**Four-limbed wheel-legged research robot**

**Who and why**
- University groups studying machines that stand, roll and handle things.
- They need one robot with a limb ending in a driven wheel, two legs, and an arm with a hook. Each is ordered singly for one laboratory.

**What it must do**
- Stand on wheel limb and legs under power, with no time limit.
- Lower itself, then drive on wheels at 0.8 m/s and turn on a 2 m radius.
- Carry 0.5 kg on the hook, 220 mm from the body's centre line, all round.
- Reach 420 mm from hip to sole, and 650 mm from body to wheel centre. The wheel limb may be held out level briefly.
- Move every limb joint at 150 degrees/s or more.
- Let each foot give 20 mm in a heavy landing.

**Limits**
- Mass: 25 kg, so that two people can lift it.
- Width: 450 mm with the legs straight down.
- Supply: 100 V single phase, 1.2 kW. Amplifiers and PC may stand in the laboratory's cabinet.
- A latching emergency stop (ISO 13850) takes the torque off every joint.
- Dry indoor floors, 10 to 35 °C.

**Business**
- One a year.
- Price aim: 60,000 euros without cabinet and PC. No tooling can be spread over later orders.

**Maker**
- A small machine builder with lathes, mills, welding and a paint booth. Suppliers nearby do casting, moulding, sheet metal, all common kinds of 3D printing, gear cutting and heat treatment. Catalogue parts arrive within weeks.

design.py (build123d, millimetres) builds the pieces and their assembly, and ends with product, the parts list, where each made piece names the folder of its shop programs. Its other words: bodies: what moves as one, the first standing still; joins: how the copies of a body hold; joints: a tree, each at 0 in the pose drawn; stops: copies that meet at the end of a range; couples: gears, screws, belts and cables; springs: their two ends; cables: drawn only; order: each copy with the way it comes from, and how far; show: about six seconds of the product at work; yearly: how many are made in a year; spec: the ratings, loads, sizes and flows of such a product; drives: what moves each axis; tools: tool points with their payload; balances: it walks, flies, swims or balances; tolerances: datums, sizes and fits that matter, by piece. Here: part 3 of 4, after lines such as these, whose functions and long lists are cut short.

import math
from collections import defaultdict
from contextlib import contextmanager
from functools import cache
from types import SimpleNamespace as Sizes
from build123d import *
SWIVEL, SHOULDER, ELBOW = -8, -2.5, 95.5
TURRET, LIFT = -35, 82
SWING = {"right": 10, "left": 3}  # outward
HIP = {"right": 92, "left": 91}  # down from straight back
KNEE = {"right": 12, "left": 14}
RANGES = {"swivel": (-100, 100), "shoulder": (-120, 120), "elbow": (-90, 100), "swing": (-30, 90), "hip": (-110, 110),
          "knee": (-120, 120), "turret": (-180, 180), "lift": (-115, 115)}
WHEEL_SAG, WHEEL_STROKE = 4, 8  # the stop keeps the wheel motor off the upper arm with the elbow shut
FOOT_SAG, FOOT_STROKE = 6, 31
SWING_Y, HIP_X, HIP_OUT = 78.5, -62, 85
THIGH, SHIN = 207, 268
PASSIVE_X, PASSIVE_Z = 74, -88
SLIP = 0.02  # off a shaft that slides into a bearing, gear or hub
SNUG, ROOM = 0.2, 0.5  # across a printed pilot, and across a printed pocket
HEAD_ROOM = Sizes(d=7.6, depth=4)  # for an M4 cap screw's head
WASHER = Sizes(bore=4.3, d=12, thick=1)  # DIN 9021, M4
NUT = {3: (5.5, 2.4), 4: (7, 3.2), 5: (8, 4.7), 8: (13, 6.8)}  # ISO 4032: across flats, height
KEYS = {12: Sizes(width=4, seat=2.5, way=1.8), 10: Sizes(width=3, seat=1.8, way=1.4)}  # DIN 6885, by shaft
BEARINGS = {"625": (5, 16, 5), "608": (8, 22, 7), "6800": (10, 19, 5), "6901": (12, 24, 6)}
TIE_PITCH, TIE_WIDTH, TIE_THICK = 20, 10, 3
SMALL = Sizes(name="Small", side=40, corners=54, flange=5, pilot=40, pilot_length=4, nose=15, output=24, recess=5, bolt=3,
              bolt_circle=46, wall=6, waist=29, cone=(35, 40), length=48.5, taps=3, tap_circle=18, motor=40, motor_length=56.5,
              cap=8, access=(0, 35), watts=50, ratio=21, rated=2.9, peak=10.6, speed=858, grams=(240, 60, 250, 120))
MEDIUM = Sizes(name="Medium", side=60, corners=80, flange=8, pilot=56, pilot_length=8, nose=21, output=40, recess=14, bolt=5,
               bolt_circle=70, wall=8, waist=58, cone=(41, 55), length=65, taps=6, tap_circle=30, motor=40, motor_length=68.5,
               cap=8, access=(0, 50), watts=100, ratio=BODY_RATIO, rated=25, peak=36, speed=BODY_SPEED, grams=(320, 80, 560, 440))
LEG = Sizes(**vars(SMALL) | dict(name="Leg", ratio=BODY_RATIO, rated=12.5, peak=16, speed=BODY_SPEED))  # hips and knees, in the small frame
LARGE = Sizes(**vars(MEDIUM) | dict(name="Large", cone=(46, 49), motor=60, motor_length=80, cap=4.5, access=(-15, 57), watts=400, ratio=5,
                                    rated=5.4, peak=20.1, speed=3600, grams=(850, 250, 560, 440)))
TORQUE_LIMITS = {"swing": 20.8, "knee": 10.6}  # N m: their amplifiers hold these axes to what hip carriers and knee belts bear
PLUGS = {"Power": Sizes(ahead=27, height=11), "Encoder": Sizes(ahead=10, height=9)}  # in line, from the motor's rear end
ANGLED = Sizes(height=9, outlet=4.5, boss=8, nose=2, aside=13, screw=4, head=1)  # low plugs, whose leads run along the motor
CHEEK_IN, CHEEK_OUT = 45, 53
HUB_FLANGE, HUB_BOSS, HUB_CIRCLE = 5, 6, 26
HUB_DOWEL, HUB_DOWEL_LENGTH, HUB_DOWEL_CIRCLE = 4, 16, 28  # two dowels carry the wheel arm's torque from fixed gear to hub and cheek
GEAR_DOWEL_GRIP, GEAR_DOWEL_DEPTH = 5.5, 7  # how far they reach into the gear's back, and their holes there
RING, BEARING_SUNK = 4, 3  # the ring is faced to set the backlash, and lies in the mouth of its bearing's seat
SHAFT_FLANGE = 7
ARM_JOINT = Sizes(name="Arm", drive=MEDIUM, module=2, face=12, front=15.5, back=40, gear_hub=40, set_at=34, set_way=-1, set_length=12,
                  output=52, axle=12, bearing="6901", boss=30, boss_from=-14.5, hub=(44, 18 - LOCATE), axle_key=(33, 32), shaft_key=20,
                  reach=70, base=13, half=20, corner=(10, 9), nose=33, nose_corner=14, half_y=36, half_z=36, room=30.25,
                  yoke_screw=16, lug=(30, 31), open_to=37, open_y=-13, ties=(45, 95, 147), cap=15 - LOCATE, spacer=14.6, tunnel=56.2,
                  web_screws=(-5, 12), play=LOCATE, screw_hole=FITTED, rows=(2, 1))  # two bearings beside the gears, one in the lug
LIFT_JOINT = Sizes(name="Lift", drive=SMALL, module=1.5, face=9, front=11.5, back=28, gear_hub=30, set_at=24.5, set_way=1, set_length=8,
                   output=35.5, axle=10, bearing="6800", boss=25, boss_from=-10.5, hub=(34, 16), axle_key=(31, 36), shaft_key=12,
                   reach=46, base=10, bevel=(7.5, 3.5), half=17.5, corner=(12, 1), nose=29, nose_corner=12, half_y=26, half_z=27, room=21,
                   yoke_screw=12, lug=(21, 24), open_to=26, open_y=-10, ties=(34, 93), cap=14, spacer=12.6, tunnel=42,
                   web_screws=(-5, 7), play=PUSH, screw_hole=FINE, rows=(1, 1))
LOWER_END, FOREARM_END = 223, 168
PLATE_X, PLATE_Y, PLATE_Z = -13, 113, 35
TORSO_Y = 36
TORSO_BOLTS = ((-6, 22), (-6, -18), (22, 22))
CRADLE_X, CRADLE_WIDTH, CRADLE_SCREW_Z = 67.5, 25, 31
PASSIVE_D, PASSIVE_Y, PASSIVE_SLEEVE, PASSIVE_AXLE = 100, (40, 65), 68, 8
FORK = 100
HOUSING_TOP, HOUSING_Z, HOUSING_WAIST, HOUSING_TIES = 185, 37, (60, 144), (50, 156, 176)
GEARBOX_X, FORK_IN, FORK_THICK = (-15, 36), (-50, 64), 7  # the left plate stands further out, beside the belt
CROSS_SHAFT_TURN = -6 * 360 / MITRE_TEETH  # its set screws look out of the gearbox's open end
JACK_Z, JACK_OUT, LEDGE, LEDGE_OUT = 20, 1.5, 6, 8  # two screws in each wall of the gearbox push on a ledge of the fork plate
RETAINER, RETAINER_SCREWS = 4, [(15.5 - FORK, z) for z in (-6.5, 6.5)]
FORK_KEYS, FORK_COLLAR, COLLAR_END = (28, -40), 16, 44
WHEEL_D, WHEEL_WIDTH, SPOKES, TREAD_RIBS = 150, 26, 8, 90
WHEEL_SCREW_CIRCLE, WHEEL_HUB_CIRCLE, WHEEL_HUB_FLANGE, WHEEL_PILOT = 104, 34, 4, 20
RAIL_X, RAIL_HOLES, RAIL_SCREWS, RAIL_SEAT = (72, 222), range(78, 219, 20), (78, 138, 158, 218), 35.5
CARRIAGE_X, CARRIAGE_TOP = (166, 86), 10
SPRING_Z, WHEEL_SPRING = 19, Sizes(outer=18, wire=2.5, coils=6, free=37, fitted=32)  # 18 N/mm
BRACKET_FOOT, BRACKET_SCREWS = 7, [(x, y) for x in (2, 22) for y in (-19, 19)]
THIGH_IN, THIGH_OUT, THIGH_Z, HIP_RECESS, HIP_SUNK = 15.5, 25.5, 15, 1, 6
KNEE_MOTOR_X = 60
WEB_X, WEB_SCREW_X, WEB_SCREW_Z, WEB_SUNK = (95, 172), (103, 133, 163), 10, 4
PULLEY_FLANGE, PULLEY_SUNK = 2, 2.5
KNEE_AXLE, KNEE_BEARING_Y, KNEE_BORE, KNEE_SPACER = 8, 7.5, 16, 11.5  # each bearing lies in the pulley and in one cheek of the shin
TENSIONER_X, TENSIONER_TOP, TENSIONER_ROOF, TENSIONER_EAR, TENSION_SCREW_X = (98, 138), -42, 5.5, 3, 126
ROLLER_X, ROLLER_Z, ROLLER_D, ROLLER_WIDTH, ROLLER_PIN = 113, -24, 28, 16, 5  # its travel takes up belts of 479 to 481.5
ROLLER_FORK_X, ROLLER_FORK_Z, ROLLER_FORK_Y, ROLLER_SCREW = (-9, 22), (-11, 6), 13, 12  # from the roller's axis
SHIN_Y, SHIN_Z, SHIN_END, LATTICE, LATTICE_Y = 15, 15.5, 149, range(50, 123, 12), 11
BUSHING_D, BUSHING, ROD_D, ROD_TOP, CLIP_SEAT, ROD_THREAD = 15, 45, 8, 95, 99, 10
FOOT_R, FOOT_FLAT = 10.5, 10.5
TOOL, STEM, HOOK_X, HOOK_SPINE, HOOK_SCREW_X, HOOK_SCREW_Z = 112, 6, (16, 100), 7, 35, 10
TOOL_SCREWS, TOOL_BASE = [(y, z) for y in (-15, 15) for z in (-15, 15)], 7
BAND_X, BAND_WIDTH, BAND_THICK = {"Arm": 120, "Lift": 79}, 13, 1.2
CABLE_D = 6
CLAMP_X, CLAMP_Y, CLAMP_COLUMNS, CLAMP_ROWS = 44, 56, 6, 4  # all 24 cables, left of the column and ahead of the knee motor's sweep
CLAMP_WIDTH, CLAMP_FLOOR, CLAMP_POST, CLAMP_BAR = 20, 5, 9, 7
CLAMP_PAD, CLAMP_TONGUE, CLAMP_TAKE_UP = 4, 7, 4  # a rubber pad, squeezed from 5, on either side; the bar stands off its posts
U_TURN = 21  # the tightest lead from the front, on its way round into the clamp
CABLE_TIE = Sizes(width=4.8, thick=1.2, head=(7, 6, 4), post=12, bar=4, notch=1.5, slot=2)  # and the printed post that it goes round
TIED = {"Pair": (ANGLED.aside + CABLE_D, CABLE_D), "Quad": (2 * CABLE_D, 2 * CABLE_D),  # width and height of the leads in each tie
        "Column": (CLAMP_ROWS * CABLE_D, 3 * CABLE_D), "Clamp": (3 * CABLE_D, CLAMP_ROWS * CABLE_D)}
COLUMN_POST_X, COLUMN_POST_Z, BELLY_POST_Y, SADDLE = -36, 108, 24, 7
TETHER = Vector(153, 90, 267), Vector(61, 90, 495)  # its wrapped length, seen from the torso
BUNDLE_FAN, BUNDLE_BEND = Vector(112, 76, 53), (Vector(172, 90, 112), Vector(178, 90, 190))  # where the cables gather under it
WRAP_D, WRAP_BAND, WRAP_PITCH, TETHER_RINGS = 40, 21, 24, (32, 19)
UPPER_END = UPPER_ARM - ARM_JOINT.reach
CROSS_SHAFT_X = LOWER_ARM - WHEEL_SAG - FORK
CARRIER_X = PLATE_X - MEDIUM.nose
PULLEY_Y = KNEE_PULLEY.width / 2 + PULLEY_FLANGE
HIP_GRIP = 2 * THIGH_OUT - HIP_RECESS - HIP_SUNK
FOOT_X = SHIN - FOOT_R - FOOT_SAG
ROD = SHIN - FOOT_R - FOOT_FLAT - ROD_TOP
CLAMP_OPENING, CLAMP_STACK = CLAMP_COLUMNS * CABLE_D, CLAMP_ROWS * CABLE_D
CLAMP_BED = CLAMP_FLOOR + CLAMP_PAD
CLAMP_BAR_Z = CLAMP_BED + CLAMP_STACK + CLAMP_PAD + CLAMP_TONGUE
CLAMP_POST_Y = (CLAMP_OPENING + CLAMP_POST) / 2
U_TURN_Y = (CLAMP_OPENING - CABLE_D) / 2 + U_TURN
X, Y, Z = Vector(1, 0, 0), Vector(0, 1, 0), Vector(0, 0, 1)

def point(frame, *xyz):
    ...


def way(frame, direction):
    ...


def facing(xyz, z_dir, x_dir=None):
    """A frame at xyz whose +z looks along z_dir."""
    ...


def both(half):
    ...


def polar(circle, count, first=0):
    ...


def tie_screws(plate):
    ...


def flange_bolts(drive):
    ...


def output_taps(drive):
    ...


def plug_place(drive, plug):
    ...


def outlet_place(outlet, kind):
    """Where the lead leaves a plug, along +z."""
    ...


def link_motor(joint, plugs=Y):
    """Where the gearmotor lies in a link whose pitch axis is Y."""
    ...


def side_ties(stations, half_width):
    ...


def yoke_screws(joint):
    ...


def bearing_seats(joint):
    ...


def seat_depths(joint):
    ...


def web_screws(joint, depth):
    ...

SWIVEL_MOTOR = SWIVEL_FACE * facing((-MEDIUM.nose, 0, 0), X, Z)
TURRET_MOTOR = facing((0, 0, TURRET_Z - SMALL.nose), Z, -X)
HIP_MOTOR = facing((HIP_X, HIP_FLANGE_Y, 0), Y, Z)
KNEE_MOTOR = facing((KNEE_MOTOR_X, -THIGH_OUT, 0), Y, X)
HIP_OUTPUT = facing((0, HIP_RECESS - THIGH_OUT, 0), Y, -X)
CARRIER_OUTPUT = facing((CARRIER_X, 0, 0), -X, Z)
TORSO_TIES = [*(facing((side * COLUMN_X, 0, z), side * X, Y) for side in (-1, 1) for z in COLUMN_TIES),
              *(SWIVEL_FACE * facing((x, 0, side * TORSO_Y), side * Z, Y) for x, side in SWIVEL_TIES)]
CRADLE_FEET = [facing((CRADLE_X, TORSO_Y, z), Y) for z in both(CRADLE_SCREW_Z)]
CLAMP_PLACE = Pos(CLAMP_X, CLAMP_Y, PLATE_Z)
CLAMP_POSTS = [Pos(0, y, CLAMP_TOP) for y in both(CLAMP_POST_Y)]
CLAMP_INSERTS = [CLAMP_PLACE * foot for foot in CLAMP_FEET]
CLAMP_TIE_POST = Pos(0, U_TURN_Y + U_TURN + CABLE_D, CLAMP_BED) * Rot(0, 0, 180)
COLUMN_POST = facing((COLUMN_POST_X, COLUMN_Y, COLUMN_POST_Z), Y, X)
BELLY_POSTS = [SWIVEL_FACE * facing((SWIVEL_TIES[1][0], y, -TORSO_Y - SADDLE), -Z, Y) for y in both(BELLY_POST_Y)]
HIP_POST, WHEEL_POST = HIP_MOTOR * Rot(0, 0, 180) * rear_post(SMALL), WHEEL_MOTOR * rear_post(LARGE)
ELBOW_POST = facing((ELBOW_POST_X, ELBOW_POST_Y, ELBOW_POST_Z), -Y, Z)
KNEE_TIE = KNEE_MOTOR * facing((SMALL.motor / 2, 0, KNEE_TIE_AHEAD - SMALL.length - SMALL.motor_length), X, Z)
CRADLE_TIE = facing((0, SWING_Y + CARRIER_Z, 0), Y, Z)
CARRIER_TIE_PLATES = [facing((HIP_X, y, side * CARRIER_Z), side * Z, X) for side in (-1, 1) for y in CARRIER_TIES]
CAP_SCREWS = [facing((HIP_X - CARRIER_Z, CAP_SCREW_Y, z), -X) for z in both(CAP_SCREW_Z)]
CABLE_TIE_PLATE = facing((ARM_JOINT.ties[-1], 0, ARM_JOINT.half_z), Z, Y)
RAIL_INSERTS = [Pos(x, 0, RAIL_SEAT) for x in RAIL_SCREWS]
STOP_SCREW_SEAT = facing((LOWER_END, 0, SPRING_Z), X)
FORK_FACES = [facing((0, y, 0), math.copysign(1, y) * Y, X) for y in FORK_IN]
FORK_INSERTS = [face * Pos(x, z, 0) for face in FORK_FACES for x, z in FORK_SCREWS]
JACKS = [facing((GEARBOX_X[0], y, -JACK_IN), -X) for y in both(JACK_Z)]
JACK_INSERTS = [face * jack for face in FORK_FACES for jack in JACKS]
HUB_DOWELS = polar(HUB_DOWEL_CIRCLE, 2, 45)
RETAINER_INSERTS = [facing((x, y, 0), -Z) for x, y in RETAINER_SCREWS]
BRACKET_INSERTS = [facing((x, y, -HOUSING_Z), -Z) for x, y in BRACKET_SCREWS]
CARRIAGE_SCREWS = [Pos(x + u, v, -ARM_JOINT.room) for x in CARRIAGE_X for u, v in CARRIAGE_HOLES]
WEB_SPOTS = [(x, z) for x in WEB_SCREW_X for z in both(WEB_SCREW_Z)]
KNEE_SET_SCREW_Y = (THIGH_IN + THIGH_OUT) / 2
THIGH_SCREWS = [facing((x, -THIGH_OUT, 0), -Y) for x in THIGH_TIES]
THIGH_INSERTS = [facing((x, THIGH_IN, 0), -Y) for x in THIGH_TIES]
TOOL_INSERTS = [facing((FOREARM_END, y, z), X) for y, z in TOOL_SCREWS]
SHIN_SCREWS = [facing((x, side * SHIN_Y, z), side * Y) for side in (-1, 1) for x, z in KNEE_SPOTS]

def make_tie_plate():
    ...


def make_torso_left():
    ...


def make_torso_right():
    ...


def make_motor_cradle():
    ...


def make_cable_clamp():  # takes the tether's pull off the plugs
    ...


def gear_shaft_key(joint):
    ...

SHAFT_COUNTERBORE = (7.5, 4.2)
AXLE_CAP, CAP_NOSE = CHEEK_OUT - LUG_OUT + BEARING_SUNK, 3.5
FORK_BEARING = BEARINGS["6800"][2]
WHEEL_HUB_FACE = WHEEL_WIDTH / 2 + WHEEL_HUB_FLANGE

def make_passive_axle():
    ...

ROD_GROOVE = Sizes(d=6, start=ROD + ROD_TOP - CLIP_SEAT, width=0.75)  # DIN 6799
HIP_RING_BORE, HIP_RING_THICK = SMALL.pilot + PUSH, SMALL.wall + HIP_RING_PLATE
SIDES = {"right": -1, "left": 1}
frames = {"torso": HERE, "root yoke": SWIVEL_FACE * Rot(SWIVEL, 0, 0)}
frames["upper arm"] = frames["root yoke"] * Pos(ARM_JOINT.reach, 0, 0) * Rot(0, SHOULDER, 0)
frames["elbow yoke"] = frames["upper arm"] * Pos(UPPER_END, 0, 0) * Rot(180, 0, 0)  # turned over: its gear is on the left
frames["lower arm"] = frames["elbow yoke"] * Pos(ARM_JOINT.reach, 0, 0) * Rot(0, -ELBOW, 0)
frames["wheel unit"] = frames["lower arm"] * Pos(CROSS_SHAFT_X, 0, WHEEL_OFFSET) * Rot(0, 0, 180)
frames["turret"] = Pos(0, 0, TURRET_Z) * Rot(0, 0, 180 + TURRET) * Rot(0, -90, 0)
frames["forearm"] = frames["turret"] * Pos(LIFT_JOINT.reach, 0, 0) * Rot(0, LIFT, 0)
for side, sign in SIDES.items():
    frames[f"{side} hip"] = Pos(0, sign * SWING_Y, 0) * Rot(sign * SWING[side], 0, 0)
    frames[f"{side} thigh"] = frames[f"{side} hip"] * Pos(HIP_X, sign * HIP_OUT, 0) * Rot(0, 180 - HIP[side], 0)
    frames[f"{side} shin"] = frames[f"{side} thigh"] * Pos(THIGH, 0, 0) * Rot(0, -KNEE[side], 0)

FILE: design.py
def floor_frame():
    """The plane on which both feet and the rim of the wheel rest, seen from the torso."""
    right, left = (point(frames[f"{side} shin"], FOOT_X, 0, 0) for side in SIDES)
    hub, axle_way, up = point(frames["wheel unit"], -FORK, 0, 0), way(frames["wheel unit"], Y), Z
    for _ in range(6):
        lean = up.dot(axle_way)
        rim = hub - (up - axle_way * lean).normalized() * WHEEL_D / 2 - axle_way * math.copysign(WHEEL_WIDTH / 2, lean)
        up = (rim - right + up * FOOT_R).cross(left - right).normalized()
    return Plane(origin=up * rim.dot(up), x_dir=X - up * up.X, z_dir=up).location


TORSO = floor_frame().inverse()
frames = {name: TORSO * frame for name, frame in frames.items()}
CLAMP = TORSO * CLAMP_PLACE
WRAP = TORSO * facing(TETHER[0], TETHER[1] - TETHER[0], Y)

# ================================================================ the robot, in the order of its assembly
places, bodies = defaultdict(list), defaultdict(list, torso=[])
joins, joints, couples, drives, stops, springs, plugs, posts = [], [], [], [], [], [], {}, {}
benches = [[]]


def new(piece, body, place, pressed_in=None):
    places[piece].append(place)
    name = f"{piece}-{len(places[piece])}"
    bodies[body].append(name)
    if pressed_in:
        joins.append([name, pressed_in, "press"])
    return name


def step(names, comes_from=None, travel=0, first=None):
    """first is a short move off its place, before it leaves along comes_from."""
    if not benches[-1]:
        way_in = {}
    elif first:
        way_in = {"path": [list(first), list(comes_from * travel)]}
    else:
        way_in = {"from": list(comes_from), "travel": travel}
    benches[-1].append({"put": names} | way_in)


def put(piece, body, place, comes_from=None, travel=100, pressed_in=None):
    name = new(piece, body, place, pressed_in)
    step([name], way(place, Z) if comes_from is None else comes_from, travel)
    return name


def fit(piece, body, frame, spots, travel=30, pressed_in=None):
    """Screws and the like: each comes in along its own axis, and those that come the same way share a step."""
    batches = defaultdict(list)
    for spot in spots:
        batches[tuple(round(v, 6) for v in way(frame * spot, Z))].append(new(piece, body, frame * spot, pressed_in))
    for direction, names in batches.items():
        step(names, direction, travel)


def lay(piece, body, place, how="threaded"):
    """A belt or strap, which is bent into its place."""
    name = new(piece, body, place)
    benches[-1].append({"put": [name], "in_place": how})
    return name


@contextmanager
def group(name, comes_from, travel=100, first=None):
    benches.append([])
    yield
    steps = benches.pop()
    benches[-1].append({"group": name, "steps": steps})
    step([f"@{name}"], comes_from, travel, first)


def inserts(body, frame, spots, host, size="M4x5"):
    fit(f"Insert {size}", body, frame, spots, 10, host)


def tie_inserts(body, frame, plates, host, half):
    inserts(body, frame, [screw for plate in plates for screw in tie_screws(plate) if half(screw.position)], host)


def tie(body, frame, plates):
    fit("Tie plate", body, frame, plates, 10)
    fit("Button screw M4x8", body, frame, [screw * Pos(0, 0, TIE_THICK) for plate in plates for screw in tie_screws(plate)], 10)


def flange_nut(drive, body, motor, spot, host=None):
    return new(f"Nut M{drive.bolt}", body, motor * Pos(*spot, -drive.flange - NUT[drive.bolt][1]) * Rot(0, 0, 90), host)

def captive_nuts(drive, body, motor, shell, opens):
    """Two nuts go into the flange's pocket of a half shell, and are pressed back into its rib."""
    spots = [(u, v) for u, v in flange_bolts(drive) if way(motor, Y * v).dot(opens) < 0]
    step([flange_nut(drive, body, motor, spot, shell) for spot in spots], opens, 40, way(motor, Z) * (NUT[drive.bolt][1] + SNUG))


def free_nuts(drive, body, motor, spots=None, sideways=False):
    """Nuts that are run onto the flange screws beside the gearhead's waist."""
    for u, v in spots or flange_bolts(drive):
        step([flange_nut(drive, body, motor, (u, v))], way(motor, Vector(u, 0 if sideways else v).normalized()), 20, way(motor, Z) * -10)


def flange_screws(drive, body, motor, wall=None, travel=None):
    wall = wall or drive.wall
    length = 25 if drive.bolt == 5 else 20 if wall > drive.wall else 16
    fit(f"Cap screw M{drive.bolt}x{length}", body, motor, [Pos(u, v, wall) for u, v in flange_bolts(drive)], travel or length + 2)


def hinge(name, on, moves, at, axis, limits=None, now=0):
    joints.append({"name": name, "type": "hinge", "on": on, "moves": moves, "at": list(at), "axis": list(axis)}
                  | ({"range": [end - now for end in limits]} if limits else {}))


def bearing(number, turning, fixed, place, host=None, shaft=None, travel=10):
    """A ball bearing whose rings are pressed into host and onto shaft; it comes from the side that the frame's -z looks at."""
    outer = new(f"Outer ring {number}", fixed, place, host)
    step([outer, new(f"Inner ring {number}", turning, place, shaft)], way(place, -Z), travel)
    return outer


def gearmotor(name, drive, body, motor, output_body, output, output_joint, axis, comes_from, outlet=None):
    """One bought gearmotor. output is the frame of its output face, which turns with output_joint about axis."""
    size, rotor_body = drive.name, f"{name} rotor"
    case, head, rotor = new(f"{size} motor", body, motor), new(f"{size} gearhead", body, motor), new(f"{size} rotor", rotor_body, motor)
    flange = new(f"{size} output", output_body, output * Pos(0, 0, -drive.nose))
    step([case, head, rotor, flange], comes_from, 150)
    hinge(rotor_body, body, rotor_body, point(motor, 0, 0, -drive.length), axis)
    couples.append({"follows": rotor_body, "drive": output_joint, "ratio": drive.ratio, "between": [rotor, flange], "unit": True})
    peak = TORQUE_LIMITS.get(name.split()[-1], drive.peak)
    drives.append({"joint": name, "by": [case, rotor], "rated": min(drive.rated, peak), "peak": peak, "speed": drive.speed, "brake": False})
    plugs[name] = Sizes(body=body, case=case, outlet=outlet, places={kind: motor * plug_place(drive, plug) for kind, plug in PLUGS.items()})


def plug_in(name):
    motor = plugs[name]
    for kind, place in motor.places.items():
        piece = f"{motor.outlet} {kind.lower()} plug" if motor.outlet else f"{kind} plug"
        put(piece, motor.body, place, travel=12, pressed_in=motor.case)


def key(body, shaft, d, middle, length):
    width = KEYS[d].width
    put(f"Key {width}x{width}x{length}", body, shaft * Pos(d / 2 - KEYS[d].seat, 0, middle), way(shaft, X), 10)


def set_screw(body, wheel, d, height, length, side=1):
    put(f"Set screw M4x{length}", body, wheel * facing((0, side * ((d - SLIP) / 2 + length), height), side * Y), travel=20)


def mitre_drive(name, joint, drive, gear, body, link, plug_way, angle, comes_from, travel=100, outlet=None):
    """A gearmotor with gear shaft and mitre gear, built aside and put into its link. The gear meets its twin on -y."""
    turning, apex = f"{name} pinion", link * facing((0, 0, 0), X, -Y) * Rot(0, 0, 180 - angle)
    shaft = apex * Pos(0, 0, joint.output) * Rot(180, 0, 0)
    with group(f"{name} drive", comes_from, travel):
        gearmotor(name, drive, body, link * link_motor(joint, plug_way), turning, shaft, turning, way(link, X), None, outlet)
        put(f"{joint.name} gear shaft", turning, shaft, travel=10)
        piece, height = ("Cap screw M4x12", SHAFT_FLANGE) if joint is ARM_JOINT else ("Cap screw M4x8", SHAFT_FLANGE - SHAFT_COUNTERBORE[1])
        fit(piece, turning, shaft, [Pos(u, v, height) for u, v in output_taps(drive)], 45)
        put(f"Shim {joint.axle}", turning, apex * Pos(0, 0, joint.back), way(shaft, Z), 30)
        key(turning, shaft, joint.axle, gear_shaft_key(joint), joint.shaft_key)
        pinion = put(gear, turning, apex, way(shaft, Z), 30)
        set_screw(turning, apex, joint.axle, joint.set_at, joint.set_length, joint.set_way)
    hinge(turning, body, turning, point(link, joint.output, 0, 0), way(link, X))
    return pinion


def motor_link(name, joint, piece, gear, body, parent, plug_way, angle, more_inserts):
    """Two half shells round a mitre drive, with the bearings and spacers of the joint."""
    link, ties, drive = frames[body], side_ties(joint.ties, joint.half_y), joint.drive
    motor, down = link * link_motor(joint), way(link, -Z)
    main = put(piece, body, link)
    tie_inserts(body, link, ties, main, lambda p: p.Z > 0)
    inserts(body, link, web_screws(joint, joint.room), main)
    more_inserts(main, 1)
    put(f"{joint.name} sleeve", parent, link * bearing_seats(joint)[0] * Rot(180, 0, 0) * Pos(0, 0, seat_depths(joint)[0]), travel=60)
    width = BEARINGS[joint.bearing][2]
    for mouth, depth in zip(bearing_seats(joint), seat_depths(joint)):
        for sunk in reversed(range(BEARING_SUNK, depth, width)):
            bearing(joint.bearing, parent, body, link * mouth * Pos(0, 0, -sunk) * Rot(180, 0, 0), main, travel=sunk + width + 1)
    put(f"{joint.name} ring", parent, link * bearing_seats(joint)[0] * Pos(0, 0, -BEARING_SUNK), travel=10)
    captive_nuts(drive, body, motor, main, down)
    pinion = mitre_drive(name, joint, drive, gear, body, link, plug_way, angle, down)
    with group(f"{body} cover", down):
        cover = put(f"{piece} cover", body, link)
        tie_inserts(body, link, ties, cover, lambda p: p.Z < 0)
        more_inserts(cover, -1)
        captive_nuts(drive, body, motor, cover, -down)
    fit("Countersunk screw M4x10", body, link, web_screws(joint, joint.half_z), 12)
    flange_screws(drive, body, motor, travel=130)
    tie(body, link, ties)
    return pinion, main


def mount_yoke(piece, joint, gear, body, frame):
    """A yoke on its flange, with the hub and the fixed gear in one cheek."""
    apex = frame * facing((joint.reach, 0, 0), -Y, X)
    fork = put(piece, body, frame, way(frame, X), 20)
    fit(f"Cap screw M4x{joint.yoke_screw}", body, frame, [screw * Pos(0, 0, joint.base - HEAD_ROOM.depth) for screw in yoke_screws(joint)], 22)
    with group(f"{body} gear", way(frame, X), 60, way(apex, -Z) * (HUB_BOSS + 2)):
        hub = put(f"{joint.name} gear hub", body, apex * Pos(0, 0, CHEEK_IN))
        fixed = put(gear, body, apex, way(apex, -Z), 10)
        joins.append([fixed, hub, "glue"])  # retaining compound, with keyways and dowel holes in line; key and dowels carry the torque
    for u, v in HUB_DOWELS if joint is ARM_JOINT else ():
        dowel = put(f"Dowel {HUB_DOWEL}x{HUB_DOWEL_LENGTH}", body, apex * Pos(u, v, joint.back - GEAR_DOWEL_GRIP), travel=20, pressed_in=hub)
        joins.extend([[dowel, fork, "press"], [dowel, fixed, "glue"]])  # its tip is bedded in gap-filling retaining compound
    fit("Button screw M4x12", body, apex, [Pos(u, v, CHEEK_OUT) for u, v in polar(HUB_CIRCLE, 4)], 15)
    return fixed


def pin_joint(name, joint, parent, body, frame, pinion, fixed_gear, now, sense=1):
    apex = frame * facing((joint.reach, 0, 0), -Y, X)
    with group(f"{name} axle", way(apex, Z), 110):
        put(f"{joint.name} axle", parent, apex)
        key(parent, apex, joint.axle, *joint.axle_key)
    cap = apex * facing((0, 0, -CHEEK_OUT), -Z)
    put("Axle cap" if joint is ARM_JOINT else "Lift cap", parent, cap, travel=AXLE_CAP + 2)
    put("Countersunk screw M4x10", parent, cap, travel=12)
    hinge(name, parent, body, apex.position, way(frame, Y * sense), RANGES[name], now)
    couples.append({"follows": f"{name} pinion", "drive": name, "ratio": -sense, "between": [pinion, fixed_gear]})


def build_torso():
    left = way(TORSO, Y)
    swivel, turret = TORSO * SWIVEL_MOTOR, TORSO * TURRET_MOTOR

    def half(side):
        sign = SIDES[side]
        shell = put(f"Torso {side}", "torso", TORSO)
        tie_inserts("torso", TORSO, TORSO_TIES, shell, lambda p: p.Y * sign > 0)
        inserts("torso", TORSO * Rot(0 if sign > 0 else 180, 0, 0), CRADLE_FEET, shell)
        inserts("torso", TORSO, CLAMP_INSERTS if sign > 0 else [], shell)
        captive_nuts(MEDIUM, "torso", swivel, shell, left * -sign)
        captive_nuts(SMALL, "torso", turret, shell, left * -sign)

    half("right")
    for name, drive, motor, body, now in (("swivel", MEDIUM, swivel * Rot(0, 0, -90), "root yoke", SWIVEL), ("turret", SMALL, turret, "turret", TURRET)):
        axis = way(motor, Z)
        gearmotor(name, drive, "torso", motor, body, frames[body] * facing((0, 0, 0), X, Z), name, axis, left)
        hinge(name, "torso", body, frames[body].position, axis, RANGES[name], now)
    with group("torso left", left):
        half("left")
    fit("Cap screw M5x80", "torso", TORSO, [facing((x, -TORSO_Y, z), -Y) for x, z in TORSO_BOLTS], 85)
    fit("Lock nut M5", "torso", TORSO, [facing((x, TORSO_Y, z), Y) for x, z in TORSO_BOLTS], 10)
    flange_screws(MEDIUM, "torso", swivel)
    flange_screws(SMALL, "torso", turret)
    tie("torso", TORSO, TORSO_TIES)
    put("Passive axle", "torso", TORSO * facing((PASSIVE_X, 0, PASSIVE_Z), Y), travel=120)
    for side, sign in SIDES.items():
        # the swing gearmotor, bolted to the cross plate and steadied by two cradles
        hip, flip = f"{side} hip", Rot(0 if sign > 0 else 180, 0, 0)
        motor, axis = TORSO * facing((PLATE_X, sign * SWING_Y, 0), -X, Z), way(TORSO, X * sign)
        clocked = motor * Rot(0, 0, 90 if sign > 0 else 0)  # the left one's plugs look outward, from under the tether
        gearmotor(f"{side} swing", MEDIUM, "torso", clocked, hip, frames[hip] * flip * CARRIER_OUTPUT, f"{side} swing", axis, way(TORSO, X))
        flange_screws(MEDIUM, "torso", motor)
        free_nuts(MEDIUM, "torso", motor)
        hinge(f"{side} swing", "torso", hip, point(frames[hip], CARRIER_X, 0, 0), axis, RANGES["swing"], SWING[side])
        middle = TORSO * flip * Pos(CRADLE_X, 0, 0)
        for turn in (0, 180):
            cradle = middle * Rot(0, turn, 0)
            with group(f"{side} cradle {turn}", way(cradle, Z), 25):
                tie_inserts("torso", cradle, [CRADLE_TIE], put("Motor cradle", "torso", cradle), lambda p: p.Z > 0)
        fit("Button screw M4x8", "torso", TORSO * flip, [foot * Pos(0, 0, TIE_THICK) for foot in CRADLE_FEET], 10)
        tie("torso", middle, [CRADLE_TIE])
        wheel, at = f"{side} passive wheel", TORSO * facing((PASSIVE_X, 0, PASSIVE_Z), sign * Y)
        step([new("Passive sleeve", "torso", at), new("Passive hub", wheel, at), new("Passive tyre", wheel, at)], left * sign, 50)
        put("Lock nut M8", "torso", at * Pos(0, 0, PASSIVE_SLEEVE), travel=15)
        hinge(wheel, "torso", wheel, point(at, 0, 0, sum(PASSIVE_Y) / 2), left)
    with group("cable clamp", way(CLAMP, Z), 150):
        clamp = put("Cable clamp", "torso", CLAMP)
        inserts("torso", CLAMP, CLAMP_POSTS, clamp, "M4x8")
        joins.append([put("Clamp pad", "torso", CLAMP * Pos(0, 0, CLAMP_BED), travel=40), clamp, "glue"])
    fit("Countersunk screw M4x10", "torso", TORSO, [spot * Pos(0, 0, CLAMP_FLOOR) for spot in CLAMP_INSERTS], 150)


def build_wheel_unit(lower_arm_half):
    body, unit, link = "wheel unit", frames["wheel unit"], frames["lower arm"]
    out, ties, motor = way(unit, Z), side_ties(HOUSING_TIES, ARM_JOINT.half_y), unit * link_motor(ARM_JOINT)
    bed = link * Pos(0, 0, RAIL_SEAT)
    step([new("Rail", "lower arm", bed), *(new("Carriage", body, bed * Pos(CROSS_SHAFT_X - x, 0, 0)) for x in CARRIAGE_X)], out, 20)
    fit("Cap screw M3x8", "lower arm", link, [spot * Pos(0, 0, 3) for spot in RAIL_INSERTS], 12)

    with group("wheel housing", out):
        housing = put("Wheel housing", body, unit)
        tie_inserts(body, unit, ties, housing, lambda p: p.Z < 0)
        inserts(body, unit, FORK_INSERTS + BRACKET_INSERTS, housing)
        inserts(body, unit, JACK_INSERTS, housing, "M4x8")
    fit("Countersunk screw M3x6", body, unit, CARRIAGE_SCREWS, 40)
    pinion = mitre_drive("wheel", ARM_JOINT, LARGE, "Steel mitre gear", body, unit, -Y, 0, way(unit, X), HOUSING_TOP, "Rear")
    flange_screws(LARGE, body, motor, travel=85)
    free_nuts(LARGE, body, motor, sideways=True)
    with group("wheel housing cover", out):
        tie_inserts(body, unit, ties, put("Wheel housing cover", body, unit), lambda p: p.Z > 0)
    tie(body, unit, ties)

    # the spring under the lower arm, and the shoulder screw that keeps the wheel unit on its rail
    seat_at = link * STOP_SCREW_SEAT
    with group("spring bracket", way(unit, -X), 70):
        bracket = put("Spring bracket", body, unit)
        spring = put("Wheel spring", body, seat_at, way(unit, X), 40)
    fit("Button screw M4x12", body, unit, [spot * Pos(0, 0, BRACKET_FOOT) for spot in BRACKET_INSERTS], 15)
    screw = put("Stop screw", "lower arm", seat_at, travel=55)
    joints.append({"name": "suspension", "type": "slide", "on": "lower arm", "moves": body, "at": list(point(bed, sum(RAIL_X) / 2, 0, 4)),
                   "axis": list(way(unit, X)), "range": [-WHEEL_SAG, WHEEL_STROKE - WHEEL_SAG],
                   "after": {"shoulder": -10}})  # nothing locks it: it runs out once the wheel is off the floor
    stops.append({"joint": "suspension", "at": -WHEEL_SAG, "between": [bracket, screw]})
    stops.append({"joint": "suspension", "at": WHEEL_STROKE - WHEEL_SAG, "between": [bracket, lower_arm_half]})
    springs.append({"copy": spring, "from": ["lower arm", list(seat_at.position)], "to": [body, list(point(seat_at, 0, 0, WHEEL_SPRING.fitted))]})

    # gear, pulleys and belt go in at the gearbox's open end, and each shaft is pushed through them from the right
    cross, hub = unit * facing((0, 0, 0), -Y, X) * Rot(0, 0, CROSS_SHAFT_TURN), unit * facing((-FORK, 0, 0), -Y, X)
    gear = put("Steel mitre gear", "cross shaft", cross, way(unit, -X), 50)
    with group("belt drive", way(unit, -X), 50):
        driver = put("Wheel pulley", "cross shaft", cross * Pos(0, 0, FORK_KEYS[1]) * Rot(180, 0, 0))
        driven = put("Wheel pulley", "wheel", hub * Pos(0, 0, FORK_KEYS[1]), travel=40)
        belt = lay("Wheel belt", body, unit * Pos(0, -FORK_KEYS[1], 0))
    with group("cross shaft", way(cross, Z), 130):
        shaft = put("Cross shaft", "cross shaft", cross)
        put("Shim 12", "cross shaft", cross * Pos(0, 0, ARM_JOINT.back), way(cross, -Z), 120)
        for middle in FORK_KEYS:
            key("cross shaft", cross, 12, middle, ARM_JOINT.shaft_key)
    for face in FORK_FACES:
        bearing("6800", "cross shaft", body, unit * face * Rot(180, 0, 0), housing, shaft, 15)
    set_screw("cross shaft", cross, 12, ARM_JOINT.set_at, ARM_JOINT.set_length, ARM_JOINT.set_way)
    set_screw("cross shaft", cross, 12, FORK_KEYS[1], 8, -1)
    with group("wheel", way(unit, -X), 50):
        inserts("wheel", hub, [Pos(x, y, WHEEL_WIDTH / 2) for x, y in polar(WHEEL_HUB_CIRCLE, 4, 45)], put("Wheel half", "wheel", hub), "M4x8")
        put("Wheel half", "wheel", hub * Rot(180, 0, 0), travel=10)
        bolts = polar(WHEEL_SCREW_CIRCLE, 4, 45)
        fit("Button screw M4x35", "wheel", hub, [Pos(x, y, WHEEL_WIDTH / 2) for x, y in bolts], 37)
        fit("Lock nut M4", "wheel", hub, [facing((x, y, -WHEEL_WIDTH / 2), -Z) for x, y in bolts], 12)
        put("Wheel hub", "wheel", hub, travel=15)
        fit("Button screw M4x12", "wheel", hub, [Pos(x, y, WHEEL_HUB_FACE) for x, y in polar(WHEEL_HUB_CIRCLE, 4, 45)], 40)
    with group("fork shaft", way(hub, Z), 130):
        axle_shaft = put("Fork shaft", "wheel", hub)
        for middle in FORK_KEYS:
            key("wheel", hub, 12, middle, ARM_JOINT.shaft_key)
    for middle, length in zip(FORK_KEYS, (6, 8)):
        set_screw("wheel", hub, 12, middle, length)
    for side, face in zip(SIDES, FORK_FACES):
        plate = unit * face
        fit("Cap screw M4x8", body, plate, [jack * Pos(0, 0, JACK_OUT) for jack in JACKS], 10)
        with group(f"{side} fork plate", way(plate, Z), 20):
            host = put("Fork plate", body, plate)
            inserts(body, plate, RETAINER_INSERTS, host, "M3x5")
            bearing("6800", "wheel", body, plate * Pos(-FORK, 0, 0), host, axle_shaft)
            put("Bearing retainer", body, plate, way(plate, -Z), 10)
            fit("Countersunk screw M3x8", body, plate, [spot * Pos(0, 0, RETAINER) for spot in RETAINER_INSERTS], 10)
        put("Washer M4", "wheel", plate * Pos(-FORK, 0, FORK_BEARING), travel=10)
        put("Button screw M4x8", "wheel", plate * Pos(-FORK, 0, FORK_BEARING + WASHER.thick), travel=12)  # turns with the inner ring and carries no torque
    fit("Button screw M4x12", body, unit, [spot * Pos(0, 0, FORK_THICK) for spot in FORK_INSERTS], 15)
    hinge("wheel", body, "wheel", hub.position, way(unit, Y))
    hinge("cross shaft", body, "cross shaft", cross.position, way(unit, Y))
    couples.append({"follows": "cross shaft", "drive": "wheel", "between": [driver, driven], "belt": belt})
    couples.append({"follows": "wheel pinion", "drive": "cross shaft", "ratio": 1, "between": [pinion, gear]})


def build_wheel_arm():
    root, upper, elbow, lower = (frames[name] for name in ("root yoke", "upper arm", "elbow yoke", "lower arm"))

    def upper_inserts(half, sign):
        spots = [Pos(UPPER_END, 0, 0) * screw for screw in yoke_screws(ARM_JOINT)]
        inserts("upper arm", upper, [spot for spot in spots if spot.position.Z * sign > 0], half, "M4x8")
        tie_inserts("upper arm", upper, [CABLE_TIE_PLATE], half, lambda p: sign > 0)

    def lower_inserts(half, sign):
        if sign > 0:
            inserts("lower arm", lower, RAIL_INSERTS, half, "M3x5")
            inserts("lower arm", lower, [STOP_SCREW_SEAT], half, "M5x7")

    fixed = mount_yoke("Arm yoke", ARM_JOINT, "Blue mitre gear", "root yoke", root)
    with group("upper arm", way(upper, X)):
        pinion, _ = motor_link("shoulder", ARM_JOINT, "Upper arm", "Blue mitre gear", "upper arm", "root yoke", Y, SHOULDER, upper_inserts)
        tie("upper arm", upper, [CABLE_TIE_PLATE])
    pin_joint("shoulder", ARM_JOINT, "root yoke", "upper arm", root, pinion, fixed, SHOULDER)
    fixed = mount_yoke("Arm yoke", ARM_JOINT, "Steel mitre gear", "upper arm", elbow)
    with group("lower arm", way(lower, X)):
        pinion, half = motor_link("elbow", ARM_JOINT, "Lower arm", "Steel mitre gear", "lower arm", "upper arm", -Y, -ELBOW, lower_inserts)
        build_wheel_unit(half)
    pin_joint("elbow", ARM_JOINT, "upper arm", "lower arm", elbow, pinion, fixed, ELBOW, -1)


def build_hook_arm():
    link = frames["forearm"]
    tool = link * Pos(FOREARM_END, 0, 0)

    def tool_inserts(half, sign):
        inserts("forearm", link, [spot for spot in TOOL_INSERTS if spot.position.Z * sign > 0], half)

    fixed = mount_yoke("Turret yoke", LIFT_JOINT, "Small mitre gear", "turret", frames["turret"])
    with group("forearm", way(link, X)):
        pinion, _ = motor_link("lift", LIFT_JOINT, "Forearm", "Small mitre gear", "forearm", "turret", -Y, LIFT, tool_inserts)
    pin_joint("lift", LIFT_JOINT, "turret", "forearm", frames["turret"], pinion, fixed, LIFT)
    with group("tool", way(link, X), 20):
        stem = put("Tool stem", "forearm", tool)
        for turn in (0, 180):
            at = tool * Rot(turn, 0, 0)
            inserts("forearm", at, [Pos(HOOK_SCREW_X, 0, STEM)], stem)
            with group(f"hook {turn}", way(at, Z), 30):
                inserts("forearm", at, [facing((HOOK_X[1], 0, HOOK_SCREW_Z), X)], put("Tool hook", "forearm", at))
            fit("Button screw M4x12", "forearm", at, [Pos(HOOK_SCREW_X, 0, STEM + HOOK_SPINE), facing((HOOK_X[1] + TOOL_BASE, 0, HOOK_SCREW_Z), X)], 15)
    fit("Button screw M4x8", "forearm", link, [spot * Pos(0, 0, TIE_THICK) for spot in TOOL_INSERTS], 20)


def build_shin(side):
    """The shin with its sprung foot."""
    body, foot, link = f"{side} shin", f"{side} foot", frames[f"{side} shin"]
    along, rod = way(link, X), link * facing((FOOT_X - FOOT_FLAT, 0, 0), -X, Z)
    shin = put("Shin", body, link)
    put("Ball bushing", body, link * facing((SHIN_END - BUSHING, 0, 0), X), travel=50)
    with group(f"{side} foot", along, 80):
        bar = put("Foot rod", foot, rod)
        put("Foot", foot, rod * Pos(0, 0, -FOOT_FLAT), along, 15)
        spring = put("Foot spring", body, rod, travel=ROD + 5)
    clip = put("Clip", foot, rod * Pos(0, 0, ROD_GROOVE.start) * Rot(0, 0, 180), way(link, Z), 25)
    joints.append({"name": foot, "type": "slide", "on": body, "moves": foot, "at": list(point(link, SHIN_END - BUSHING / 2, 0, 0)),
                   "axis": list(-along), "range": [-FOOT_SAG, FOOT_STROKE - FOOT_SAG],
                   "after": {f"{side} swing": 20}})  # nothing locks it: it runs out once the foot is off the floor
    stops.append({"joint": foot, "at": -FOOT_SAG, "between": [clip, shin]})
    stops.append({"joint": foot, "at": FOOT_STROKE - FOOT_SAG, "between": [bar, shin]})
    springs.append({"copy": spring, "from": [body, list(point(link, SHIN_END, 0, 0))], "to": [foot, list(rod.position)]})
    return shin


def leg_frame(side, link):
    """Both legs share their pieces; on each, +y is outward."""
    return frames[f"{side} {link}"] * Rot(0 if SIDES[side] > 0 else 180, 0, 0)


def build_leg(side):
    hip, thigh, shin, drive, roller = (f"{side} {name}" for name in ("hip", "thigh", "shin", "knee drive", "roller"))
    sign = SIDES[side]
    carrier, link, plain = leg_frame(side, "hip"), leg_frame(side, "thigh"), frames[thigh]
    back, out, axis = way(carrier, -X), way(link, Y), way(plain, -Y)
    motor = carrier * HIP_MOTOR

    with group(f"{side} carrier", back, 20):
        host = put("Hip carrier", hip, carrier)
        tie_inserts(hip, carrier, CARRIER_TIE_PLATES, host, lambda p: p.X > HIP_X)
        captive_nuts(SMALL, hip, motor, host, back)
    fit("Countersunk screw M4x12", hip, carrier * CARRIER_OUTPUT, [Pos(u, v, 7) for u, v in output_taps(MEDIUM)], 30)
    gearmotor(hip, LEG, hip, motor * Rot(0, 0, 180), thigh, link * HIP_OUTPUT, hip, axis, back, "Rear")  # the knee motor passes 5 over its low plugs
    put("Hip ring", hip, motor, travel=20)
    flange_screws(SMALL, hip, motor, HIP_RING_THICK)
    free_nuts(SMALL, hip, motor, [(u, v) for u, v in flange_bolts(SMALL) if v < 0])
    with group(f"{side} cap", back, 40):
        host = put("Hip cap", hip, carrier)
        tie_inserts(hip, carrier, CARRIER_TIE_PLATES, host, lambda p: p.X < HIP_X)
        inserts(hip, carrier, CAP_SCREWS, host)
    tie(hip, carrier, CARRIER_TIE_PLATES)
    fit("Set screw M4x6", hip, carrier, CAP_SCREWS, 10)
    plug_in(hip)
    hinge(hip, hip, thigh, point(link, 0, -THIGH_OUT, 0), axis, RANGES["hip"], HIP[side])

    def thigh_half(piece, y):
        """A side plate with the inserts for the tensioner's ear and the knee's set screw."""
        plate = put(piece, thigh, link)
        inserts(thigh, plain, [*ears(y), knee_screw(y)], plate)
        return plate

    def ears(y):
        return [facing((x, y * THIGH_OUT, -WEB_SCREW_Z), y * Y) for x in WEB_SCREW_X[:2]]

    def knee_screw(y):
        return facing((THIGH, y * KNEE_SET_SCREW_Y, -THIGH_Z), -Z)

    with group(f"{side} leg", out, 130):
        inner = thigh_half("Inner thigh", -sign)
        inserts(thigh, link, [facing((x, THIGH_IN, z), Y) for x, z in WEB_SPOTS[4:]], inner, "M4x8")
        hub = put("Hip hub", thigh, link * HIP_OUTPUT * Rot(0, 0, 180), out, 30, inner)
        motor, pulley = link * KNEE_MOTOR, link * facing((KNEE_MOTOR_X, 0, 0), Y, X)
        gearmotor(f"{side} knee", LEG, thigh, motor, drive, pulley * Pos(0, 0, -PULLEY_Y), drive, axis, -out, "Front")
        flange_screws(SMALL, thigh, motor, THIGH_OUT - THIGH_IN)
        free_nuts(SMALL, thigh, motor)
        put("Dowel 5x20", drive, pulley * Pos(0, 0, -PULLEY_Y - 3), travel=20)
        knee = frames[shin] * facing((0, 0, 0), Y, X)
        with group(f"{side} knee", out, 50):
            driven = put("Knee pulley", shin, knee)
            driver = put("Motor pulley", drive, pulley, travel=30)
            belt = lay("Knee belt", thigh, plain)
            with group(shin, way(frames[shin], X), 60):
                fork = build_shin(side)
            put("Knee spacer", thigh, knee * Pos(0, 0, -KNEE_BEARING_Y), travel=30)
            for turn in (0, 180):
                place = knee * Rot(turn, 0, 0) * Pos(0, 0, -KNEE_BEARING_Y - BEARINGS["608"][2])
                joins.append([bearing("608", thigh, shin, place, driven), fork, "press"])
            fit("Countersunk screw M3x12", shin, frames[shin], SHIN_SCREWS, 15)
        fit("Cap screw M4x25", drive, pulley, [Pos(u, v, PULLEY_Y - PULLEY_SUNK) for u, v in output_taps(SMALL)], 28)
        with group(f"{side} outer thigh", out, 30):
            outer = thigh_half("Outer thigh", sign)
            inserts(thigh, link, THIGH_INSERTS, outer)
            joins.append([hub, outer, "press"])
        fit("Countersunk screw M4x45", thigh, link, THIGH_SCREWS, 48)
        fit("Cap screw M4x12", thigh, link, [facing((x, THIGH_OUT - WEB_SUNK, z), Y) for x, z in WEB_SPOTS[4:]], 20)
        put("Dowel 8x50", thigh, link * facing((THIGH, -25, 0), Y), travel=55)
        fit("Set screw M4x10", thigh, plain, [knee_screw(y) * Pos(0, 0, KNEE_AXLE / 2 + 10 - THIGH_Z) for y in (-1, 1)], 15)
        pin = plain * facing((ROLLER_X, 0, ROLLER_Z), Y)
        with group(f"{side} tensioner", way(plain, -Z), 40):
            top = facing((TENSION_SCREW_X, 0, TENSIONER_TOP), -Z)
            inserts(thigh, plain, [top], put("Tensioner", thigh, plain))
            with group(f"{side} roller fork", way(plain, Z), 40):
                put("Roller fork", thigh, plain * Pos(ROLLER_X, 0, ROLLER_Z))
                with group(roller, way(plain, Z), 25):
                    host = put("Roller", roller, pin)
                    for turn in (0, 180):
                        bearing("625", thigh, roller, pin * Rot(turn, 0, 0) * Pos(0, 0, -ROLLER_WIDTH / 2), host)
                put("Dowel 5x24", thigh, pin * Pos(0, 0, -12), travel=28)
            put("Nut M4", thigh, plain * top, travel=10)  # locks the belt's tension
            head = facing((TENSION_SCREW_X, 0, ROLLER_Z + ROLLER_FORK_Z[0] - ROLLER_SCREW), -Z)
            put(f"Button screw M4x{ROLLER_SCREW}", thigh, plain * head, travel=15)
        fit("Button screw M4x8", thigh, plain, [ear * Pos(0, 0, TENSIONER_EAR) for y in (-1, 1) for ear in ears(y)], 10)
    fit("Cap screw M4x50", thigh, link * HIP_OUTPUT, [Pos(u, v, HIP_GRIP) for u, v in output_taps(SMALL)], 56)
    hinge(f"{side} knee", thigh, shin, knee.position, axis, RANGES["knee"], KNEE[side])
    hinge(drive, thigh, drive, pulley.position, axis)
    hinge(roller, thigh, roller, pin.position, axis)
    couples.append({"follows": drive, "drive": f"{side} knee", "between": [driver, driven], "belt": belt})


def cable_tie(name, kind, body, place, host):
    posts[name] = Sizes(kind=kind, body=body, place=place)
    joins.append([lay(f"{kind} tie", body, place, "tied"), host, "tie"])

def wire_up():
    for name in plugs:
        if not name.endswith("hip"):
            plug_in(name)
    cable_tie("wheel", "Pair", "wheel unit", frames["wheel unit"] * WHEEL_POST, "Wheel housing cover-1")
    cable_tie("elbow", "Pair", "lower arm", frames["lower arm"] * ELBOW_POST, "Lower arm-1")
    for count, (side, post) in enumerate(zip(SIDES, BELLY_POSTS), 1):
        cable_tie(f"{side} belly", "Quad", "torso", TORSO * post, f"Torso {side}-1")
        cable_tie(f"{side} hip", "Pair", f"{side} hip", leg_frame(side, "hip") * HIP_POST, f"Hip cap-{count}")
        cable_tie(f"{side} knee", "Knee", f"{side} thigh", leg_frame(side, "thigh") * KNEE_TIE, plugs[f"{side} knee"].case)
    cable_tie("column", "Column", "torso", TORSO * COLUMN_POST, "Torso left-1")
    cable_tie("clamp", "Clamp", "torso", CLAMP * CLAMP_TIE_POST, "Cable clamp-1")
    bar = CLAMP * Pos(0, 0, CLAMP_BAR_Z)
    with group("clamp bar", way(CLAMP, Z), 20):
        jaw = put("Clamp bar", "torso", bar)
        joins.append([put("Clamp pad", "torso", bar * Pos(0, 0, -CLAMP_TONGUE), way(bar, -Z), 10), jaw, "glue"])
    fit("Cap screw M4x25", "torso", bar, [Pos(0, y, CLAMP_BAR) for y in both(CLAMP_POST_Y)], 28)  # 150 N each, on the cables alone
    lay("Spiral wrap", "torso", WRAP, "wound")
    for piece, body, joint in (("Arm strap", "upper arm", ARM_JOINT), ("Forearm strap", "forearm", LIFT_JOINT)):
        band = lay(piece, body, frames[body] * Pos(BAND_X[joint.name], 0, 0), "wound")
        joins.append([band, f"{body.capitalize()}-1", "tie"])  # drawn tight and closed by its hooks and loops


def from_the_torso_out(loose):
    ordered, reached = [], {"torso"}
    while len(ordered) < len(loose):
        ordered += [joint for joint in loose if joint["on"] in reached and joint["moves"] not in reached]
        reached |= {joint["moves"] for joint in ordered}
    return ordered


build_torso()
build_wheel_arm()
build_hook_arm()
for side in SIDES:
    build_leg(side)
wire_up()


# ================================================================ cables
# A cable is a list of marks: a link, a point and, where the cable is held, its direction.
def loop(body, *spots):
    """Free points, in the link's frame."""
    return [(body, point(frames[body], *xyz), None) for xyz in spots]


def held(body, at, y, z, length):
    """The straight length of a cable under a strap, in a tie or in the clamp. It runs along the frame's x."""
    return [(body, point(at, x, y, z), way(at, X)) for x in both(length / 2)]


def lane(count, index):
    return (index - (count - 1) / 2) * CABLE_D


def strap(column, row):
    at = frames["upper arm"] * Pos(BAND_X["Arm"], ARM_JOINT.half_y, ARM_JOINT.half_z) * Rot(0, 180, 0)
    return held("upper arm", at, (column + 0.5) * CABLE_D, (row + 0.5) * CABLE_D, BAND_WIDTH)


def forearm_strap(column):
    at = frames["forearm"] * Pos(BAND_X["Lift"], LIFT_JOINT.half_y, -LIFT_JOINT.half_z) * Rot(0, 180, 0)
    return held("forearm", at, -7 - column * CABLE_D, CABLE_D / 2, BAND_WIDTH)


def tied(name, column, row=0):
    post = posts[name]
    y = {"Pair": (column - 0.5) * ANGLED.aside, "Knee": -column * ANGLED.aside}.get(post.kind)
    return held(post.body, post.place, lane(TIED[post.kind][0] / CABLE_D, column) if y is None else y, (row + 0.5) * CABLE_D, CABLE_TIE.width)


def belly(column, row):
    return [mark for side in SIDES for mark in tied(f"{side} belly", column, row)]


def tether_places():
    """The clamp's outer cables make the tether's outer ring, and its inner ones the inner ring."""
    cells = [(column, row) for column in range(CLAMP_COLUMNS) for row in range(CLAMP_ROWS)]
    cells.sort(key=lambda cell: math.atan2(lane(CLAMP_ROWS, cell[1]), lane(CLAMP_COLUMNS, cell[0])) % math.tau)
    inner = [(column, row) for column, row in cells if 0 < column < CLAMP_COLUMNS - 1 and 0 < row < CLAMP_ROWS - 1]
    rings = [cell for cell in cells if cell not in inner], inner
    return {cell: spot for ring, d in zip(rings, TETHER_RINGS) for cell, spot in zip(ring, polar(d, len(ring), 180 / len(ring)))}


TETHER_PLACES = tether_places()
BUNDLE = [(BUNDLE_FAN, Vector(1, 0.4, 0.1)), (BUNDLE_BEND[0], Vector(0.4, 0, 1)), (BUNDLE_BEND[1], TETHER[0] - BUNDLE_BEND[0]),
          *((end, TETHER[1] - TETHER[0]) for end in TETHER)]


def clamp(column, row):
    """Through the clamp, and up the tether."""
    u, v = TETHER_PLACES[column, row]
    rising = [("torso", point(TORSO, middle + Y * u + up.normalized().cross(Y) * v), way(TORSO, up)) for middle, up in BUNDLE]
    return held("torso", CLAMP, lane(CLAMP_COLUMNS, column), CLAMP_BED + (row + 0.5) * CABLE_D, CLAMP_WIDTH) + rising


def from_behind(column, row):
    """Twelve leads come through the tie on the column, and go down beside it to the clamp's inner half."""
    start, end = tied("column", CLAMP_ROWS - 1 - row, column), clamp(column, row)
    run = way(TORSO, point(CLAMP_PLACE, -CLAMP_WIDTH / 2, 0, CLAMP_BED + CLAMP_STACK / 2) - Vector(COLUMN_POST_X, CLAMP_Y, COLUMN_POST_Z))
    slope = 2 * run.normalized() * run.normalized().dot(way(TORSO, X)) - way(TORSO, X)
    spread = (slope.cross(way(TORSO, Y)) - way(TORSO, Z)) * lane(CLAMP_ROWS, row)
    return [*start, ("torso", (start[-1][1] + end[0][1]) / 2 + spread, slope), *end]


def from_ahead(column, row):
    """Twelve come through the tie on the clamp's shelf, and turn about into its outer half."""
    turns = [CLAMP * Pos(-CLAMP_WIDTH / 2, U_TURN_Y, CLAMP_BED + (row + 0.5) * CABLE_D) * Rot(0, 0, angle) for angle in range(0, 180, 45)]
    turn = [("torso", point(at, 0, U_TURN + column * CABLE_D, 0), way(at, -X)) for at in turns]
    return [*tied("clamp", 2 - column, row), *turn, *clamp(CLAMP_COLUMNS - 1 - column, row)]


def cable(motor, kind, route):
    outlet = plugs[motor].places[kind] * outlet_place(plugs[motor].outlet, kind)
    marks = [(plugs[motor].body, outlet.position, way(outlet, Z)), *route]
    runs = [(b[1] - a[1]) / (b[1] - a[1]).length ** 2 for a, b in zip(marks, marks[1:])]  # a free point lies on an arc with its neighbours
    through = [[body, list(at), list((along or runs[k - 1] + runs[k]).normalized())] for k, (body, at, along) in enumerate(marks)]
    return {"d": CABLE_D, "finish": "black rubber", "through": through}


ROUTES = {
    ("wheel", "Power"): [*tied("wheel", 1), *loop("upper arm", (213, -97, 60), (253, -55, 89), (260, -18, 95), (256, 3, 95), (182, 45, 33)),
        *strap(1, 0), *loop("upper arm", (69, 43, 38), (18, 9, 41), (-31, -61, 27)), *loop("torso", (125, -101, 28), (142, -101, -13), (141, -76, -29)),
        *belly(0, 1), *loop("torso", (148, 80, -13), (149, 103, 16), (95, 120, 44)), *from_ahead(1, 1)],
    ("wheel", "Encoder"): [*tied("wheel", 0), *loop("upper arm", (221, -46, -10), (222, -57, -1), (271, -97, 92), (238, 8, 82), (230, 23, 72)),
        *strap(0, 0), *loop("upper arm", (37, 28, 53), (26, 19, 52), (-44, -67, 21)), *loop("torso", (132, -91, -1), (132, -82, -12), (130, -70, -18)),
        *belly(0, 0), *loop("torso", (132, 69, -9), (132, 86, 5), (93, 111, 42)), *from_ahead(0, 1)],
    ("elbow", "Power"): [*loop("lower arm", (180, -53, 10)), *tied("elbow", 1),
        *loop("upper arm", (35, 40, -220), (22, 37, -214), (4, 36, -193), (55, 37, -112), (123, 42, -68), (158, 48, -25)), *strap(1, 2),
        *loop("upper arm", (62, 63, -16)), *loop("torso", (232, 81, 34), (172, 126, 14), (118, 132, 52)), *from_ahead(1, 3)],
    ("elbow", "Encoder"): [*loop("lower arm", (196, -51, 9)), *tied("elbow", 0),
        *loop("upper arm", (182, 53, -205), (139, 48, -207), (13, 33, -191), (107, 33, -88), (151, 42, -56), (168, 45, 0)), *strap(0, 2),
        *loop("upper arm", (51, 59, -18)), *loop("torso", (225, 65, 60), (186, 95, 0), (81, 112, 62)), *from_ahead(0, 3)],
    ("shoulder", "Power"): [*loop("upper arm", (172, 54, 6), (161, 58, 15), (150, 54, 22)), *strap(1, 1), *loop("upper arm", (45, 67, -19)),
        *loop("torso", (227, 94, 33), (183, 126, 5), (92, 127, 53)), *from_ahead(1, 2)],
    ("shoulder", "Encoder"): [*loop("upper arm", (186, 54, 7), (170, 56, 17), (158, 51, 22)), *strap(0, 1), *loop("upper arm", (26, 63, -33)),
        *loop("torso", (219, 74, 25), (209, 116, 8), (127, 124, 41)), *from_ahead(0, 2)],
    ("swivel", "Power"): [*loop("torso", (37, 93, -37), (47, 102, -35), (85, 125, -2), (84, 128, 27)), *from_ahead(2, 1)],
    ("swivel", "Encoder"): [*loop("torso", (35, 94, -52), (45, 103, -49), (81, 128, -24), (88, 134, -5)), *from_ahead(2, 0)],
    ("right swing", "Power"): [*loop("torso", (89, -117, 67), (88, -148, 48), (94, -156, 8), (116, -120, -33), (134, -77, -26)), *belly(1, 1),
        *loop("torso", (144, 82, -7), (136, 104, 7), (94, 121, 36)), *from_ahead(1, 0)],
    ("right swing", "Encoder"): [*loop("torso", (104, -127, 77), (106, -163, 41), (116, -142, -1), (119, -129, -7)), *belly(1, 0),
        *loop("torso", (138, 86, 0), (132, 98, 8), (90, 113, 36)), *from_ahead(0, 0)],
    ("left swing", "Power"): [*loop("torso", (92, 140, 20), (87, 142, 33)), *from_ahead(2, 2)],
    ("left swing", "Encoder"): [*loop("torso", (104, 140, 22), (98, 142, 35)), *from_ahead(2, 3)],
    ("turret", "Power"): [*loop("torso", (-50, 3, 74), (-58, 12, 82), (-55, 22, 92)), *from_behind(0, 0)],
    ("turret", "Encoder"): [*loop("torso", (-55, 2, 60), (-67, 11, 78), (-58, 22, 98)), *from_behind(0, 1)],
    ("lift", "Power"): [*loop("forearm", (141, -60, -16), (153, -56, -31), (159, -16, -42)), *forearm_strap(0),
        *loop("forearm", (39, 47, -29), (40, 104, 27)),
        *loop("torso", (42, -73, 171), (41, -65, 142), (-3, -81, 80), (-17, -81, 80), (-55, -58, 95), (-74, -8, 106)), *from_behind(0, 2)],
    ("lift", "Encoder"): [*loop("forearm", (153, -73, -33), (135, -59, -61), (130, -46, -65)), *forearm_strap(1),
        *loop("forearm", (28, 83, -39), (59, 142, -37)), *loop("torso", (-168, -79, 145), (-119, -49, 93), (-71, 13, 115)), *from_behind(0, 3)],
    ("right hip", "Power"): [*tied("right hip", 1), *loop("right hip", (-99, 94, 31), (-121, 89, 28)),
        *loop("torso", (-146, -15, 23), (-132, -32, 61), (-117, -27, 73)), *from_behind(1, 1)],
    ("right hip", "Encoder"): [*tied("right hip", 0), *loop("right hip", (-134, 89, 20), (-144, 80, 26)),
        *loop("torso", (-143, -12, 35), (-119, -11, 67), (-82, 16, 90)), *from_behind(1, 0)],
    ("right knee", "Power"): [*tied("right knee", 0), *loop("right thigh", (95, 55, 6), (110, 54, 15), (120, 65, 23), (110, 105, 32)),
        *loop("right hip", (-157, 42, -19), (-162, 32, 19)), *loop("torso", (-108, -11, 94)), *from_behind(1, 3)],
    ("right knee", "Encoder"): [*tied("right knee", 1), *loop("right thigh", (75, 52, 29), (62, 54, 44), (55, 80, 55), (64, 103, 48)),
        *loop("right hip", (-144, 84, 15), (-158, 83, 47)), *loop("torso", (-126, 12, 77)), *from_behind(1, 2)],
    ("left hip", "Power"): [*tied("left hip", 1), *loop("left hip", (-127, -108, -40)),
        *loop("torso", (-156, -30, -26), (-156, -19, 38), (-118, -1, 72)), *from_behind(2, 1)],
    ("left hip", "Encoder"): [*tied("left hip", 0), *loop("left hip", (-139, -98, 0)), *loop("torso", (-148, -17, 6), (-114, 22, 78), (-89, 33, 89)),
        *from_behind(2, 0)],
    ("left knee", "Power"): [*tied("left knee", 0), *loop("left thigh", (106, -46, 14), (132, -51, 30), (140, -62, 35), (145, -75, 37)),
        *loop("left hip", (-130, -69, -5), (-126, -72, 8)), *loop("torso", (-113, 8, 87)), *from_behind(2, 3)],
    ("left knee", "Encoder"): [*tied("left knee", 1), *loop("left thigh", (105, -47, -11), (126, -50, -6), (138, -97, 14), (105, -134, 21)),
        *loop("left hip", (-150, -64, -11), (-150, -60, 12)), *loop("torso", (-110, 32, 83)), *from_behind(2, 2)],
}
cables = [cable(*lead, route) for lead, route in ROUTES.items()]


def copies(name, piece):
    return [place * piece for place in places[name]]


if __name__ == "__main__":
    assembly = Compound(children=[
        *copies("Torso right", make_torso_right()),  # Torso right
        *copies("Torso left", make_torso_left()),  # Torso left
        *copies("Tie plate", make_tie_plate()),  # Tie plate
        *copies("Cable clamp", make_cable_clamp()),  # Cable clamp
        *copies("Passive axle", make_passive_axle()),  # Passive axle
        *copies("Motor cradle", make_motor_cradle()),  # Motor cradle
